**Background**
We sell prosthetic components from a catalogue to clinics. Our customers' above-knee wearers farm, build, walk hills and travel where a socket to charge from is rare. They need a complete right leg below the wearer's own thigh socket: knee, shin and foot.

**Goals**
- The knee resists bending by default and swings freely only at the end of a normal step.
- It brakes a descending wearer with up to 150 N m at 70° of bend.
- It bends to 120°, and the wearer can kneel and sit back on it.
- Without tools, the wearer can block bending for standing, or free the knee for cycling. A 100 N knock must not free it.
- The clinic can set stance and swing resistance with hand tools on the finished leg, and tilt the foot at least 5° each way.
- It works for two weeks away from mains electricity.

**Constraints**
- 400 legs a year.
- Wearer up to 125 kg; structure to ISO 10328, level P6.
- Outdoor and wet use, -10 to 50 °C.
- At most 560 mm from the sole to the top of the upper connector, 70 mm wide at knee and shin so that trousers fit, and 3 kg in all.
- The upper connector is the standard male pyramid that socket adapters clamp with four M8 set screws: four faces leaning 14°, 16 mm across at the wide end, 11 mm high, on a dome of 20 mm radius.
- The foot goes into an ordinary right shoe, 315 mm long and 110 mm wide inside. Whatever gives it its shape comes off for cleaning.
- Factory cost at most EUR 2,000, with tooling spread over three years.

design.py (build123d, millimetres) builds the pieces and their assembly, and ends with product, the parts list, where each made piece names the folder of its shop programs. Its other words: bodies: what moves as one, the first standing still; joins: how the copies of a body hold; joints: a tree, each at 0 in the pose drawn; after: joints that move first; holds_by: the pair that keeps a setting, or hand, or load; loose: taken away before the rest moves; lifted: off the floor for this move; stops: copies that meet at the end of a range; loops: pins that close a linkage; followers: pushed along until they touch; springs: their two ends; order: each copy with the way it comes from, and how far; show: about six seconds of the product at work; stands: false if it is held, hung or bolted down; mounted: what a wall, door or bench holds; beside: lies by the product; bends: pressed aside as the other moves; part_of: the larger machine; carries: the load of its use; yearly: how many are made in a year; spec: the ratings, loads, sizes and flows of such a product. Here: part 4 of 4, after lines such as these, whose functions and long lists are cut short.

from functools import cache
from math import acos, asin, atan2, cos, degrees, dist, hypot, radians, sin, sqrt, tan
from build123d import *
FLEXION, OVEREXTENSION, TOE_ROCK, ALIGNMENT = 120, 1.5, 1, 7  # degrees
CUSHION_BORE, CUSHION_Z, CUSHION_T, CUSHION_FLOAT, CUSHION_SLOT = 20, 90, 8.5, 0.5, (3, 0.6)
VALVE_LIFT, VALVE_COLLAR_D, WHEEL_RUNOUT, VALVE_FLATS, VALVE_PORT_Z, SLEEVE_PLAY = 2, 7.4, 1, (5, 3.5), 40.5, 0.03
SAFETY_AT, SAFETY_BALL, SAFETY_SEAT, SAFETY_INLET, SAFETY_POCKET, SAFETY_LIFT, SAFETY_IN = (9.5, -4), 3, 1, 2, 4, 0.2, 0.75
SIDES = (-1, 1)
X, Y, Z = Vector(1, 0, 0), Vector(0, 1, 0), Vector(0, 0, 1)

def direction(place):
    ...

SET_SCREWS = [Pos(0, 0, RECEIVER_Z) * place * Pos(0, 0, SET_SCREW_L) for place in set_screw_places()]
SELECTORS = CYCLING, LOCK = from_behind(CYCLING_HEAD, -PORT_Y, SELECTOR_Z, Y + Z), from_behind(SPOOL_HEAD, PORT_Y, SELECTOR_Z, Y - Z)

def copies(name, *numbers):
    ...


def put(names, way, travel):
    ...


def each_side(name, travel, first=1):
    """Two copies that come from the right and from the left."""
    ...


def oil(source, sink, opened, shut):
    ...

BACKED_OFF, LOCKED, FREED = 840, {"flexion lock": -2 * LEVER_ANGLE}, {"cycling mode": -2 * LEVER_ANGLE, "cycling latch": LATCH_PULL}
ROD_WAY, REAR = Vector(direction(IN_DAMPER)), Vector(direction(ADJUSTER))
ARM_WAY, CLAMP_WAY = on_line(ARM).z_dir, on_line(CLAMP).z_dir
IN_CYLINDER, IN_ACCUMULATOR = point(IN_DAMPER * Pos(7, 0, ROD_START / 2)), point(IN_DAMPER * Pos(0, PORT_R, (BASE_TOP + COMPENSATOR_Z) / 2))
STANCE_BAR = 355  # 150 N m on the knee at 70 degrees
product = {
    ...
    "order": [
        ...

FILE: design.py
        {"group": "damper", "steps": [
            {"put": ["Valve base-1"]}, put("Expander plug-1", -REAR, 10), put("Expander plug-2", Y, 10), put("Barrel O-ring-1", ROD_WAY, 10), put("Dowel-1", ROD_WAY, 20),
            put("Charge valve-1", -ROD_WAY, 35), put("@Safety adjuster-1", -ROD_WAY, 30),
            put("@Swing sleeve-1", REAR, 25), put("Swing cap-1", REAR, 25), put("Swing spring-1", REAR, 25),
            *(put(f"@{name}", REAR, 40) for name in ("Swing adjuster-1", "Stance needle-1", "Cycling spool-1", "Selector spool-1")),
            *(put(f"@lever {k}", REAR, 12) for k in (1, 2)),
            *(put(f"Lever pin-{k}", side * -Plane(place).y_dir, 12) for k, (side, place) in enumerate(zip(SIDES, SELECTORS), 1)),
            put("@Lower valve body-1", ROD_WAY, 70), put("Stem spring-1", -ROD_WAY, 15), put("Stem clip-1", REAR, 10),
            *(put(name, ROD_WAY, 40) for name in ("Upper valve body-1", "Closing spring-1", "Check ball-1", "Safety spring-1", "Safety ball-1", "Vortex plate-1",
                                                  "Back-up ring-1", "Plate O-ring-1", "Vortex lid-1", "Lifting tube-1")),
            # The lifting screw is driven through the open rod while a spanner holds the valve; the cylinder then goes over the piston.
            # The body is torqued on its oiled thread, in a soft split clamp, while the base is held by its trunnion beam.
            put("@rod", ROD_WAY, 35), put("Lifting washer-1", ROD_WAY, 65), put("Lifting screw-1", ROD_WAY, 135),
            *(put(name, ROD_WAY, 150) for name in ("@Inner cylinder-1", "Extension buffer-1", "@Compensator-1", "Compensator spring-1", "@body")),
            # The oil (ISO VG 15, viscosity index over 300) is drawn in under vacuum before the fill plug. Another 2.4 cm3 are then pumped through the
            # charge valve, which lifts the compensator 3 mm, to 3 bar; last, the safety valve is set under a press. The oil is no piece here
            put("@eye", ROD_WAY, 25), put("@Fill plug-1", REAR, 15), put("@Charge plug-1", -ROD_WAY, 30),
            put("Retaining plate-1", REAR, 12), put(copies("Retainer screw", 1, 2), REAR, 12)]},
        {"group": "tappet", "steps": [{"put": ["Toe-load tappet-1"]}, put("Lock nut-1", -Z, 15)]},
        {"group": "rocker", "steps": [{"put": ["Rocker-1"]}, *each_side("Toe bush", 20), put("Pyramid-2", -Z, 15), put(copies("Key pin", 3, 4), -Z, 30),
                                      put("Dome-2", -Z, 30), put("@tappet", Z, 15)]},
        {"group": "head", "steps": [{"put": ["Knee head-1"]}, *each_side("Knee bush", 20), put("Pyramid-1", Z, 15), put(copies("Key pin", 1, 2), Z, 30),
                                    put("Dome-1", Z, 30), put("Kneecap-1", X, 30),
                                    *(put(copies(name, 1, 2), Z, 25) for name in ("Kneecap spacer", "Kneecap washer", "Kneecap screw"))]},
        {"group": "knee", "steps": [
            {"put": ["Shin frame-1"]}, *({"put": [f"Trunnion bush-{k}"], "path": [[0, -10 * side, 0], [-30, 0, 0]]} for k, side in enumerate(SIDES, 1)),
            put(copies("Flexion bumper", 1, 2), -X, 35), put("@rocker", -X, 70), put("Toe pin-1", -Y, 60), *each_side("Toe pin screw", 20),
            put("Toe-load bumper-1", -X, 55), put("Toe-load screw-1", -X, 30), put("@damper", -X, 50), *each_side("Trunnion screw", 25),
            put("@head", Z, 50), put(copies("Thrust washer", 1, 2), Z, 40), put("Knee axle-1", -Y, 60), *each_side("Pivot screw", 16),
            put("Rod pin-1", -Y, 45), *each_side("Pivot screw", 16, 3)]},
        {"put": ["Blade-1"]}, put("Heel spring-1", -CLAMP_WAY, 20), put(copies("Heel nut", 1, 2), -CLAMP_WAY, 10),
        put(copies("Heel washer", 1, 2), CLAMP_WAY, 10), put(copies("Heel bolt", 1, 2), CLAMP_WAY, 30),
        put("Foot pyramid base-1", ARM_WAY, 20), put(copies("Cup washer", 1, 2), -ARM_WAY, 10), put(copies("Base bolt", 1, 2), -ARM_WAY, 28),
        put("Double receiver-1", Z, 25), *(put(f"Set screw-{k}", direction(SET_SCREWS[k - 1]), 15) for k in (5, 6, 7, 8)),
        put("@knee", Z, 25), *(put(f"Set screw-{k}", direction(SET_SCREWS[k - 1]), 15) for k in (1, 2, 3, 4)),
        put("Foot shell-1", Y, 50),
    ],
    "show": [
        {"move": {"knee": -OVEREXTENSION, "toe pivot": TOE_ROCK, "upper valve": 0.45}, "seconds": 0.6},
        {"move": {"knee": 68, "toe pivot": 0, "upper valve": VALVE_LIFT, "compensator": 8, "swing cap": 1.2, "cushion ring": CUSHION_FLOAT}, "seconds": 0.9},
        {"move": {"knee": 0, "toe pivot": 0, "upper valve": 0, "compensator": 0, "swing cap": 0, "cushion ring": 0, "check valve": 1}, "seconds": 0.8},
        {"move": {"knee": 0, "toe pivot": 0, "check valve": 0}, "seconds": 0.3},
        {"move": {"knee": FLEXION, "toe pivot": 0, "compensator": 10}, "seconds": 1.9},
        {"move": {"knee": 0, "toe pivot": 0, "compensator": 0}, "seconds": 1.5},
    ],
    "part_of": "above-knee prosthesis, below its socket",
    "carries": [{"on": ["Heel spring-1", "Blade-1"], "newtons": 1226, "way": [0, 0, 1]}],  # a wearer of 125 kg
    "stands": False, "mounted": ["Pyramid-1"],  # in use it hangs from the wearer's socket
    "beside": ["Foot shell-1"],
    "spec": {
        "grams": 2720,  # estimate: knee 1640, receiver 160, foot 690, shell 230
        "use": "outdoor, wet", "celsius": [-10, 50],
        "loads": [{"in": "Inner cylinder-1", "bar": STANCE_BAR}],
        # Cycling bypass, swing way, safety valve and return. The stance way, through vortex chamber and needle, is open unless locked
        "flows": [
            oil(IN_CYLINDER, IN_ACCUMULATOR, FREED, {**FREED, **LOCKED}),
            oil(IN_CYLINDER, IN_ACCUMULATOR, {"upper valve": VALVE_LIFT}, {"upper valve": VALVE_LIFT, **LOCKED}),
            oil(IN_CYLINDER, IN_ACCUMULATOR, {"safety valve": -SAFETY_LIFT, **LOCKED}, LOCKED),
            oil(IN_ACCUMULATOR, IN_CYLINDER, {"check valve": 1, **LOCKED}, LOCKED),
        ],
    },
}
